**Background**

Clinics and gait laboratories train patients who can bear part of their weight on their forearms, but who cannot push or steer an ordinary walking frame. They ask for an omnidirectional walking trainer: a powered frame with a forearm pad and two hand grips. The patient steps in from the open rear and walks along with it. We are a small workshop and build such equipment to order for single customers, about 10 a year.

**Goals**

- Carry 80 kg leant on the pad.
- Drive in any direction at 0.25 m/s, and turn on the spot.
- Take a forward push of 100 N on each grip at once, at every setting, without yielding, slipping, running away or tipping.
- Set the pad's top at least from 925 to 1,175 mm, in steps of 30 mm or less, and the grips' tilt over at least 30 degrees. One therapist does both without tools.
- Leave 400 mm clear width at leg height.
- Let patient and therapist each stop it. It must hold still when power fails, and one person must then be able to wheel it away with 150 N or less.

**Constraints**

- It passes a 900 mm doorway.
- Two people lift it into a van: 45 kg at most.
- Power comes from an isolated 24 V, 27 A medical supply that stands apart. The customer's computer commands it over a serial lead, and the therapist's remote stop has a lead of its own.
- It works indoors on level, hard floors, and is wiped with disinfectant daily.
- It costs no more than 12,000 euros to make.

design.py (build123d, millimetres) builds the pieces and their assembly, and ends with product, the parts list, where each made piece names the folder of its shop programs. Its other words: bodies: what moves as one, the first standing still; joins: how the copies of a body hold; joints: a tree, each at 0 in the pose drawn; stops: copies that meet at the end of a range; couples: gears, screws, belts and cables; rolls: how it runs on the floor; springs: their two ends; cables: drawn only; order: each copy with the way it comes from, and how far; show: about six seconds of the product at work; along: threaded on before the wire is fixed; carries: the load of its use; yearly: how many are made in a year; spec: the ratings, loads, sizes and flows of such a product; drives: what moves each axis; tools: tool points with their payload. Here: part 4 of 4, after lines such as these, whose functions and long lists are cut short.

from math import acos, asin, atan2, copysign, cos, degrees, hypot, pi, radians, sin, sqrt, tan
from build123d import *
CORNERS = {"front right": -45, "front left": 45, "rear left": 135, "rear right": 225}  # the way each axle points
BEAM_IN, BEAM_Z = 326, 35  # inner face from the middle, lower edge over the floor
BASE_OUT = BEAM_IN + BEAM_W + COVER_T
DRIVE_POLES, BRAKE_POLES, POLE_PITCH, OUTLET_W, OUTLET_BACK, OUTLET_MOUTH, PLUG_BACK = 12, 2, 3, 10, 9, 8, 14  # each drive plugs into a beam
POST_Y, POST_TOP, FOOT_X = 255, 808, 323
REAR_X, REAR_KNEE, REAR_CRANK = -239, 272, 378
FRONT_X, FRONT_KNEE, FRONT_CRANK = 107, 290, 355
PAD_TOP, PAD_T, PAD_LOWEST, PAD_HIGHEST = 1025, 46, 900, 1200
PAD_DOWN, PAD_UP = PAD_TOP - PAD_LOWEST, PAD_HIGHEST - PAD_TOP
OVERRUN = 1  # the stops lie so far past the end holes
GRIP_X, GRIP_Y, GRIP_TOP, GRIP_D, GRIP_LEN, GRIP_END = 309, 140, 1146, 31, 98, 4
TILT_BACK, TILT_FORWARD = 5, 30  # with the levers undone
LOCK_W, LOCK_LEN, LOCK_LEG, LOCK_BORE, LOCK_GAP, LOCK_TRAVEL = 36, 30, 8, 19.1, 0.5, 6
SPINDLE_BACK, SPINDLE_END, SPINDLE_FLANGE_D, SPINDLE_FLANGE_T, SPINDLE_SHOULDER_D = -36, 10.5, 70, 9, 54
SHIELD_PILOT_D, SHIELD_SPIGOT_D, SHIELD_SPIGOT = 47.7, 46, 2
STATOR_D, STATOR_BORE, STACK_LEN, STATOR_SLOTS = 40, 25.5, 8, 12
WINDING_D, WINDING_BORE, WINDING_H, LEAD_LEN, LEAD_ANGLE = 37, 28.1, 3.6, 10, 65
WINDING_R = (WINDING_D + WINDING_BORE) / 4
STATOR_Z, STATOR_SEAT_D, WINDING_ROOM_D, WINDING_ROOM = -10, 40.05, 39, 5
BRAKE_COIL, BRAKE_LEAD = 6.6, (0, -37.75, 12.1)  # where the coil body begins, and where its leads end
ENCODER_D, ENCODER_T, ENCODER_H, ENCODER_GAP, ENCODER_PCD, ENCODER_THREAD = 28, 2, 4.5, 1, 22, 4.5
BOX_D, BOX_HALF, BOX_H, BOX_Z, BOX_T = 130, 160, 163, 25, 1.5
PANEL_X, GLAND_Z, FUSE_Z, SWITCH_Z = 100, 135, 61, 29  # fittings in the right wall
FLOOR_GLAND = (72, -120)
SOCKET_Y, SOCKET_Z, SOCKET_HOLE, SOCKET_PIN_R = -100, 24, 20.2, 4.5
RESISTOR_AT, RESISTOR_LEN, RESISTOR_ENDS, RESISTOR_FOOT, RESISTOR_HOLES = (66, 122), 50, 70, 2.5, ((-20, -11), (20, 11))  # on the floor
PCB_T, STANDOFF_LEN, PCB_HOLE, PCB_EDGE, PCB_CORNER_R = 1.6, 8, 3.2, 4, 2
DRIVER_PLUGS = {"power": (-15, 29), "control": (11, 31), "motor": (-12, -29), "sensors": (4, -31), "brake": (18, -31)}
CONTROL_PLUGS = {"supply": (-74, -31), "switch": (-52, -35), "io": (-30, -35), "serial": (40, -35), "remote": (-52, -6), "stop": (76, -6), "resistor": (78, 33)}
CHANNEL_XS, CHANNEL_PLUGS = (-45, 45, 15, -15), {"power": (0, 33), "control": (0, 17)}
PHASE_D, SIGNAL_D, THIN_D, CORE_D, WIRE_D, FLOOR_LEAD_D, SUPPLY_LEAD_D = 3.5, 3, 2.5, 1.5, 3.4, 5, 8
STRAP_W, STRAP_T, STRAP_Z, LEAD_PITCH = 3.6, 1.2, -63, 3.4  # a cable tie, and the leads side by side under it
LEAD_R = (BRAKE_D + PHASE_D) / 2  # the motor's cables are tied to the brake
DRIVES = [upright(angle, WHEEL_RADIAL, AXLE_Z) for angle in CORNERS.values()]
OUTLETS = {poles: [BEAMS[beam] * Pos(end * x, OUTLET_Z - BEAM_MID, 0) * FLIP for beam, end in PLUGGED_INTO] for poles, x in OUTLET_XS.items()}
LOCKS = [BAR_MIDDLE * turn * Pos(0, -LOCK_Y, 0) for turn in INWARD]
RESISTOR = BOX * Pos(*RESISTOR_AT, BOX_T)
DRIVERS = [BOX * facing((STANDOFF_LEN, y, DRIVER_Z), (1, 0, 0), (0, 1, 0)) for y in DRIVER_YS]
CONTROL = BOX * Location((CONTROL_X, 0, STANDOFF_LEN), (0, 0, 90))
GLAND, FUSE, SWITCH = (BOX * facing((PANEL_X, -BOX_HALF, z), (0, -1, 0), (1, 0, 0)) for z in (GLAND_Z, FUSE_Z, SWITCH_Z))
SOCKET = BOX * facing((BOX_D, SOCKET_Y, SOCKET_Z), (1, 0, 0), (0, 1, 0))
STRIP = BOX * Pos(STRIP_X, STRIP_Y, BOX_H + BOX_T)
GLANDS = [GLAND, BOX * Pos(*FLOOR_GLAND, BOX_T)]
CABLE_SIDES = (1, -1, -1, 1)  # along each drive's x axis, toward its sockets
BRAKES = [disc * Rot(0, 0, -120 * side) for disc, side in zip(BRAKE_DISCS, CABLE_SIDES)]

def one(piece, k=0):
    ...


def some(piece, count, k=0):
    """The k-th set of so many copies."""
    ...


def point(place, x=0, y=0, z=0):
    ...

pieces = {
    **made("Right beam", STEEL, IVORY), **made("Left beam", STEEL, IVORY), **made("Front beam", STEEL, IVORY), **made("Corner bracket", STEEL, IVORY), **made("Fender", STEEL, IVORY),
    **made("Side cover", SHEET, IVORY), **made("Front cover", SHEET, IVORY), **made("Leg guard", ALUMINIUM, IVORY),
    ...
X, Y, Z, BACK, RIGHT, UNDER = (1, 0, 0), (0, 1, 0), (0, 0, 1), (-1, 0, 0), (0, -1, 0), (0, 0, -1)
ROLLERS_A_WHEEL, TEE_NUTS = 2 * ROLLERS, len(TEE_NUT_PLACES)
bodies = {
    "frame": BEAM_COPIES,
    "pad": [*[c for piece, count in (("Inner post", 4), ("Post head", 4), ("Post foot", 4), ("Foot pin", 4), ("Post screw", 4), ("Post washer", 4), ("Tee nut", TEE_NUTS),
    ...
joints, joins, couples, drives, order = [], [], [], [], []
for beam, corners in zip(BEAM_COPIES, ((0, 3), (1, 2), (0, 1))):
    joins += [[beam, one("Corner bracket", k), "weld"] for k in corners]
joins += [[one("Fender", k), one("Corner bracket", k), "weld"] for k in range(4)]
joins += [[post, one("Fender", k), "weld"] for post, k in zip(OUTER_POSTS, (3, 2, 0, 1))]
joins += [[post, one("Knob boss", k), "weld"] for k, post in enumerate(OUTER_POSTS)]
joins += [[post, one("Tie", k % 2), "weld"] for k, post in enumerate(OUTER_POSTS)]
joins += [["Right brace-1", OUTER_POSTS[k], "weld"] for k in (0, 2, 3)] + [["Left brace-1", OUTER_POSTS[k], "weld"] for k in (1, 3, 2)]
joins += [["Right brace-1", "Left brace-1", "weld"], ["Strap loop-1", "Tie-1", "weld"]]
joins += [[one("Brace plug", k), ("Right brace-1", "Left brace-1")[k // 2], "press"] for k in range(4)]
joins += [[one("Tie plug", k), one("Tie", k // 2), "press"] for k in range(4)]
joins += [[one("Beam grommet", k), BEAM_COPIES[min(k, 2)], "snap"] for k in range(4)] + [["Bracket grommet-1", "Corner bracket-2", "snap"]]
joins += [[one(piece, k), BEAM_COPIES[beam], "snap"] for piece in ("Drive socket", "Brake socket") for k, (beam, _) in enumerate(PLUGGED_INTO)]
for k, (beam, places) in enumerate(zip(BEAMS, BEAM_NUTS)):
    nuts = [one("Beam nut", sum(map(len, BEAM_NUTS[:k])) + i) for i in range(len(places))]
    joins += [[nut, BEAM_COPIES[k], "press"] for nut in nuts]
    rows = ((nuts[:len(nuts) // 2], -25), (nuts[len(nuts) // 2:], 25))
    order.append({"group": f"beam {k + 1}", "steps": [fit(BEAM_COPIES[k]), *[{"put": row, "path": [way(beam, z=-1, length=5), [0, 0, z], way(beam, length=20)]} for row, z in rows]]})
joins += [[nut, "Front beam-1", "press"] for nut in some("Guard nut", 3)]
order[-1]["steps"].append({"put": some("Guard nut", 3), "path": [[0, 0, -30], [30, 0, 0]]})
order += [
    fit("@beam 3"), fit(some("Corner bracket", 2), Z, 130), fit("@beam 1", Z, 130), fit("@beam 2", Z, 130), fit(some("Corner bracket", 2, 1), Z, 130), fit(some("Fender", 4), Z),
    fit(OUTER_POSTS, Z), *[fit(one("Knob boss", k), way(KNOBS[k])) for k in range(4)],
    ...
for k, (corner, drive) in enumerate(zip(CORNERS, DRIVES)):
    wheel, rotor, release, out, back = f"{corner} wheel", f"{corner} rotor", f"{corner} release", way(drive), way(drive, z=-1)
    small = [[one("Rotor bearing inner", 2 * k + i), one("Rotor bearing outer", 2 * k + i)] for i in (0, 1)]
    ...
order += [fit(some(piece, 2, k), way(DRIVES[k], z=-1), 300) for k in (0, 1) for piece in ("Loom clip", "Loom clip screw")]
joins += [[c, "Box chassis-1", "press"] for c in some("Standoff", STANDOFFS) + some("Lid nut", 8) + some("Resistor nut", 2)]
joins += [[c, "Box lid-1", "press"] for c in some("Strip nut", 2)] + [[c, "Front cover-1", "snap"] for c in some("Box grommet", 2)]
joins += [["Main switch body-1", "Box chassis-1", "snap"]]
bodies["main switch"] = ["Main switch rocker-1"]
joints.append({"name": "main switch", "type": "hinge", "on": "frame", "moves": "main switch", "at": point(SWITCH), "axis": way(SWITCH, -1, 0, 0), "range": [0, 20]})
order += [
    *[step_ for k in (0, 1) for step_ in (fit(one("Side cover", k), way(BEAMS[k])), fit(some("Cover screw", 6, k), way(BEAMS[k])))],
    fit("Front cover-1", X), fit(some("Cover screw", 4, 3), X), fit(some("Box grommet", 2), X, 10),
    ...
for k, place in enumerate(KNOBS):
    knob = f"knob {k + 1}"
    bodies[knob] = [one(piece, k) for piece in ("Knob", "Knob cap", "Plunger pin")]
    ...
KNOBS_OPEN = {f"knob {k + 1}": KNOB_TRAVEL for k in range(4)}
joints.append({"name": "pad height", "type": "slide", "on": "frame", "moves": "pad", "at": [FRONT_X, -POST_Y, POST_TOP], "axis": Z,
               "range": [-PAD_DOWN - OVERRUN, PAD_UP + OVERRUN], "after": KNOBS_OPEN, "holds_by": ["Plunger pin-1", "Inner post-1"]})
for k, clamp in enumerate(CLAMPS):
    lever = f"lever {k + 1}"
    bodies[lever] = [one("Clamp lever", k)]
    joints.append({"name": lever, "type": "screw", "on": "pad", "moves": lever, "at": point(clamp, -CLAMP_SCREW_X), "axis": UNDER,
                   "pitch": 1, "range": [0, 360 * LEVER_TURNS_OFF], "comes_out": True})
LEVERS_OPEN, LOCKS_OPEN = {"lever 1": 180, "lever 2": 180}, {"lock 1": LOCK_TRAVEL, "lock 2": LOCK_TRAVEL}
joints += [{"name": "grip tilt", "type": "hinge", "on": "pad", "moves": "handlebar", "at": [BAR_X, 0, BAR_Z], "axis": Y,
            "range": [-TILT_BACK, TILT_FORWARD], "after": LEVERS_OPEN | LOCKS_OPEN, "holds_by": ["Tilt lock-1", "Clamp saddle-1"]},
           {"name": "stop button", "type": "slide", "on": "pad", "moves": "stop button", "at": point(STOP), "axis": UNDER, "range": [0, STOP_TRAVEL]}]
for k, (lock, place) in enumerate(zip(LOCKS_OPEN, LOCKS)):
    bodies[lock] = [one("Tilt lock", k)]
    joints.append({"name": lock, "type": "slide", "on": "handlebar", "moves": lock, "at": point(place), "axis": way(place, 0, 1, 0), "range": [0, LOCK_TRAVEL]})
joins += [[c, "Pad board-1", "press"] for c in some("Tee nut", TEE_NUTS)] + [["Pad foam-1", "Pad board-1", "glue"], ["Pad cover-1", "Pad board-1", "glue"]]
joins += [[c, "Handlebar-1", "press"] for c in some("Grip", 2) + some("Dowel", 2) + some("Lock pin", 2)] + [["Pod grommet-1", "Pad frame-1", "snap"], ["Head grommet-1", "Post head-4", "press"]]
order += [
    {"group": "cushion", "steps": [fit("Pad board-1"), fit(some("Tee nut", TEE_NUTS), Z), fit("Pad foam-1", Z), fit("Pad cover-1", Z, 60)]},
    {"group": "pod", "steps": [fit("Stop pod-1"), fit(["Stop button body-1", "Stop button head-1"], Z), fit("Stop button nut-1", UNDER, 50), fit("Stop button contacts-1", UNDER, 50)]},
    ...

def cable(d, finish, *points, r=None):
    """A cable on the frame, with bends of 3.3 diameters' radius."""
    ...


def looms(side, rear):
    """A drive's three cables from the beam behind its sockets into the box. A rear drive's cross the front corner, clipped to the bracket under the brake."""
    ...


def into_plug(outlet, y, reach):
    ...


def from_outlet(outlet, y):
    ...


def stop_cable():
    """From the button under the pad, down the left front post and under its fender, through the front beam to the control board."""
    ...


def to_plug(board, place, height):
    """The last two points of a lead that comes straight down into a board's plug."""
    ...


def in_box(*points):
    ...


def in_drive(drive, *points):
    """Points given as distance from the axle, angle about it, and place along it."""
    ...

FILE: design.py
# Rails
#   24 V, 9 A at rated torque, 23.6 A with all four drives at their limit: from an isolated 650 W (27 A) medical supply in its own case, by the floor lead,
#     30 A plug and socket, 25 A slow fuse and 2.5 mm2 wires to the control board.
#   24 V control, 1 A fuse: through the main switch to the relays' coils and to the 5 V, 0.5 A converter that feeds the controller.
#   24 V drives: behind two 30 A relays in series; the second closes once a resistor has charged the rail. A 7 A fuse and a power lead to each driver.
#     Over 26 V the controller switches the braking resistor on, which takes 82 W, about what four wheels can give back.
#   5 V, 0.5 A on each driver board: from its regulator, to its controller, the Hall sensors and the encoder.
# Stops
#   The button on the pad and the therapist's remote stop each open two channels, by four cores. One feeds the first relay's coil, the other earths the second's,
#     so a short between them blows the control fuse. Either channel also takes ENABLE and RELEASE away in a gate, whatever the controller does:
#     the bridges open and the brakes close. The controller reads both channels, and the rail before each start, so a welded contact is found.
# For each wheel
#   motor, 2.7 A, 5.6 A peak: its driver board's three half bridges, by the phase cable and the drive plug. Shunts in the phases control the current
#     in all four quadrants, so it holds back as it pulls.
#   Hall sensors and encoder: a lead each to the drive plug, and the sensor cable to the driver; the control lead takes the encoder's pulses on to the controller.
#   brake, 0.29 A: the driver board's 0.5 A fuse and transistor, by the brake cable and the brake plug. Once it is open the controller pulses it to half voltage:
#     1.8 W, which keeps its body near 50 C. A driver that finds the coil's circuit open, as with the hand release turned, reports a fault, and none starts.
# The host computer's serial lead comes in at the side gland, the remote stop under the box; the terminal strip offers seven analogue inputs.
# The leads to the lid have slack enough to set it aside. Supply, computer and remote stop stand apart, and their leads end on the floor.
YELLOW, GREY, RED, BLACK = "#d9b020 rubber", "#b4b4ae rubber", "red rubber", "black rubber"
DUCT = BEAM_IN + 22.5  # where the cables run in the beams
cables = [stop_cable()]
for k, (drive, driver) in enumerate(zip(DRIVES, DRIVERS)):
    toward, outlet, brake_outlet = CABLE_SIDES[k], OUTLETS[DRIVE_POLES][k], OUTLETS[BRAKE_POLES][k]
    starts = (in_drive(drive, (WINDING_R, -99, STATOR_Z - STACK_LEN - WINDING_H - LEAD_LEN)), in_drive(drive, (ENCODER_D / 2 - 1, -90, SPINDLE_BACK + SHIELD_SPIGOT + 1)),
              in_drive(drive, (16.5, LEAD_ANGLE, -25), (18.2, 25, -26.5), (18.2, -15, -27.5), (18, -50, -28.5), (18, -79, -31)))
    for i, d, start in zip((-1, 0, 1), (PHASE_D, THIN_D, SIGNAL_D), starts):  # phases, encoder, Hall sensors
        x = i * LEAD_PITCH
        cables.append(cable(d, YELLOW, *start, point(drive, x, -29.5, -39.5), point(drive, x, -LEAD_R, -56), point(drive, x, -LEAD_R, toward * x - 84), *into_plug(outlet, -6 * toward * i, 22)))
    cables.append(cable(THIN_D, YELLOW, point(BRAKES[k], *BRAKE_LEAD), point(BRAKES[k], 0, BRAKE_LEAD[1] - 8, BRAKE_LEAD[2]), *into_plug(brake_outlet, 0, 12)))
    for (d, socket, y, plug), lane in zip(((PHASE_D, outlet, 6, "motor"), (SIGNAL_D, outlet, -6, "sensors"), (THIN_D, brake_outlet, 0, "brake")), looms(copysign(1, drive.position.Y), k > 1)):
        cables.append(cable(d, YELLOW, *from_outlet(socket, y), *lane, *to_plug(driver, DRIVER_PLUGS[plug], 40)))
    for plug, finish, x in (("power", RED, 56), ("control", GREY, 72)):
        u, v = CHANNEL_PLUGS[plug]
        cables.append(cable(PHASE_D, finish, *to_plug(driver, DRIVER_PLUGS[plug], x - 4)[::-1], *in_box((x + 4, CHANNEL_XS[k] + u, 62)), *to_plug(CONTROL, (CHANNEL_XS[k] + u, v), 24)))
PIN_X, FUSE_TAB, SWITCH_TAB, SLACK_Z = BOX_D - 13.5, 45 - BOX_HALF, 25 - BOX_HALF, 110
(SUPPLY_U, SUPPLY_V), (SWITCH_U, SWITCH_V), (RESISTOR_U, RESISTOR_V) = (CONTROL_PLUGS[plug] for plug in ("supply", "switch", "resistor"))
PLUS_Y, MINUS_Y = SOCKET_Y - SOCKET_PIN_R, SOCKET_Y + SOCKET_PIN_R
cables += [
    cable(WIRE_D, RED, *in_box((PIN_X, PLUS_Y, SOCKET_Z), (102, PLUS_Y, SOCKET_Z), (118, PLUS_Y, SLACK_Z), (80, -84, SLACK_Z), (80, -84, FUSE_Z - 3.5),
                               (PANEL_X, -98, FUSE_Z - 3.5), (PANEL_X, FUSE_TAB, FUSE_Z - 3.5))),
    cable(WIRE_D, RED, *in_box((PANEL_X, FUSE_TAB, FUSE_Z + 3.5)), *to_plug(CONTROL, (SUPPLY_U - 3.6, SUPPLY_V), FUSE_Z + 3.5 - STANDOFF_LEN - PCB_T)),
    cable(WIRE_D, BLACK, *in_box((PIN_X, MINUS_Y, SOCKET_Z), (102, MINUS_Y, SOCKET_Z), (120, MINUS_Y, SLACK_Z)), *to_plug(CONTROL, (SUPPLY_U + 3.6, SUPPLY_V), SLACK_Z - STANDOFF_LEN)),
    *[cable(CORE_D, RED, *in_box((PANEL_X, SWITCH_TAB, SWITCH_Z + 3.5 * s), (PANEL_X, -122 - 2 * s, SWITCH_Z + 3.5 * s), (116 + 2 * s, -114, 44 + 2 * s), (116 + 2 * s, -70, 44 + 2 * s)),
            *to_plug(CONTROL, (SWITCH_U + s, SWITCH_V), 34 + 2 * s)) for s in (-1, 1)],
    *[cable(THIN_D, BLACK, *[point(RESISTOR, s * x, 0, z) for x, z in ((RESISTOR_ENDS / 2, 8), (RESISTOR_ENDS / 2 + 10, 8), (RESISTOR_ENDS / 2 + 10, 36))],
            *to_plug(CONTROL, (RESISTOR_U - 2 * s, RESISTOR_V), 30)) for s in (-1, 1)],
    cable(SIGNAL_D, GREY, point(STRIP, 18, 0, -7), point(STRIP, 18, 0, -20), *in_box((82, -20, 140)), *to_plug(CONTROL, CONTROL_PLUGS["io"], 60)),
    cable(FLOOR_LEAD_D, GREY, *to_plug(CONTROL, CONTROL_PLUGS["serial"], 70)[::-1], (point(GLAND)[0], -70, BOX_Z + 140), point(GLAND, z=-22), point(GLAND, z=42),
          (520, -202, 148), (565, -202, 105), (605, -198, 52), (648, -180, 2.5), (760, -170, 2.5), r=18),
    cable(FLOOR_LEAD_D, GREY, *to_plug(CONTROL, CONTROL_PLUGS["remote"], 38)[::-1], point(GLANDS[1], z=46), point(GLANDS[1], z=2.5 - BOX_Z - BOX_T),
          (BASE_OUT + FLOOR_GLAND[0], -520, 2.5)),
    cable(SUPPLY_LEAD_D, GREY, point(SOCKET, z=40), point(SOCKET, z=62), (600, -80, SUPPLY_LEAD_D / 2), (760, -55, SUPPLY_LEAD_D / 2), r=36),
]

WHEEL_JOINTS = [f"{corner} wheel" for corner in CORNERS]
KNOBS_SHUT, LEVERS_SHUT, LOCKS_SHUT = dict.fromkeys(KNOBS_OPEN, 0), dict.fromkeys(LEVERS_OPEN, 0), dict.fromkeys(LOCKS_OPEN, 0)

product = {
    "name": "Omnidirectional walking trainer",
    "yearly": 10,
    "pieces": pieces,
    "bodies": bodies,
    "joins": joins,
    "joints": joints,
    "stops": [{"joint": "pad height", "at": -PAD_DOWN - OVERRUN, "between": ["Post head-1", "Guide sleeve-1"]},
              {"joint": "pad height", "at": PAD_UP + OVERRUN, "between": ["Post foot-1", "Guide sleeve-1"]},
              *[{"joint": "grip tilt", "at": at, "between": ["Dowel-1", "Clamp saddle-1"]} for at in (-TILT_BACK, TILT_FORWARD)],
              *[{"joint": lock, "at": at, "between": [one("Tilt lock", k), one("Lock pin", k)]} for k, lock in enumerate(LOCKS_OPEN) for at in (0, LOCK_TRAVEL)]],
    "springs": [{"copy": "Lock spring-1", "from": ["lock 1", point(LOCKS[0], y=LOCK_LEN)], "to": ["lock 2", point(LOCKS[1], y=LOCK_LEN)]}],
    "couples": couples,
    "drives": drives,
    "tools": [{"on": "Pad cover-1", "at": [(REAR_X + FRONT_X) / 2, -POST_Y, PAD_TOP], "payload_kg": 80}],
    "rolls": {"along": X, "wheels": [[joint, *some("Roller", ROLLERS_A_WHEEL, k)] for k, joint in enumerate(WHEEL_JOINTS)]},
    "cables": cables,
    "order": order,
    "carries": [{"on": ["Pad cover-1"], "newtons": 800}],
    "show": [{"move": KNOBS_OPEN | LEVERS_OPEN | LOCKS_OPEN, "seconds": 0.4}, {"move": {"pad height": PAD_UP, "grip tilt": TILT_FORWARD}, "seconds": 0.9}, {"move": {"pad height": 0, "grip tilt": 0}, "seconds": 0.7},
             {"move": KNOBS_SHUT | LEVERS_SHUT | LOCKS_SHUT, "seconds": 0.4}, {"move": {"roll": 550}, "seconds": 2.4}, {"move": {"roll": 250}, "seconds": 1.4}],
    "spec": {"grams": 38300,
             "size": [925, 780, GRIP_TOP], "volts": 24,
             "loads": [{"on": grip, "newtons": 100, "way": X} for grip in some("Grip", 2)]},
}
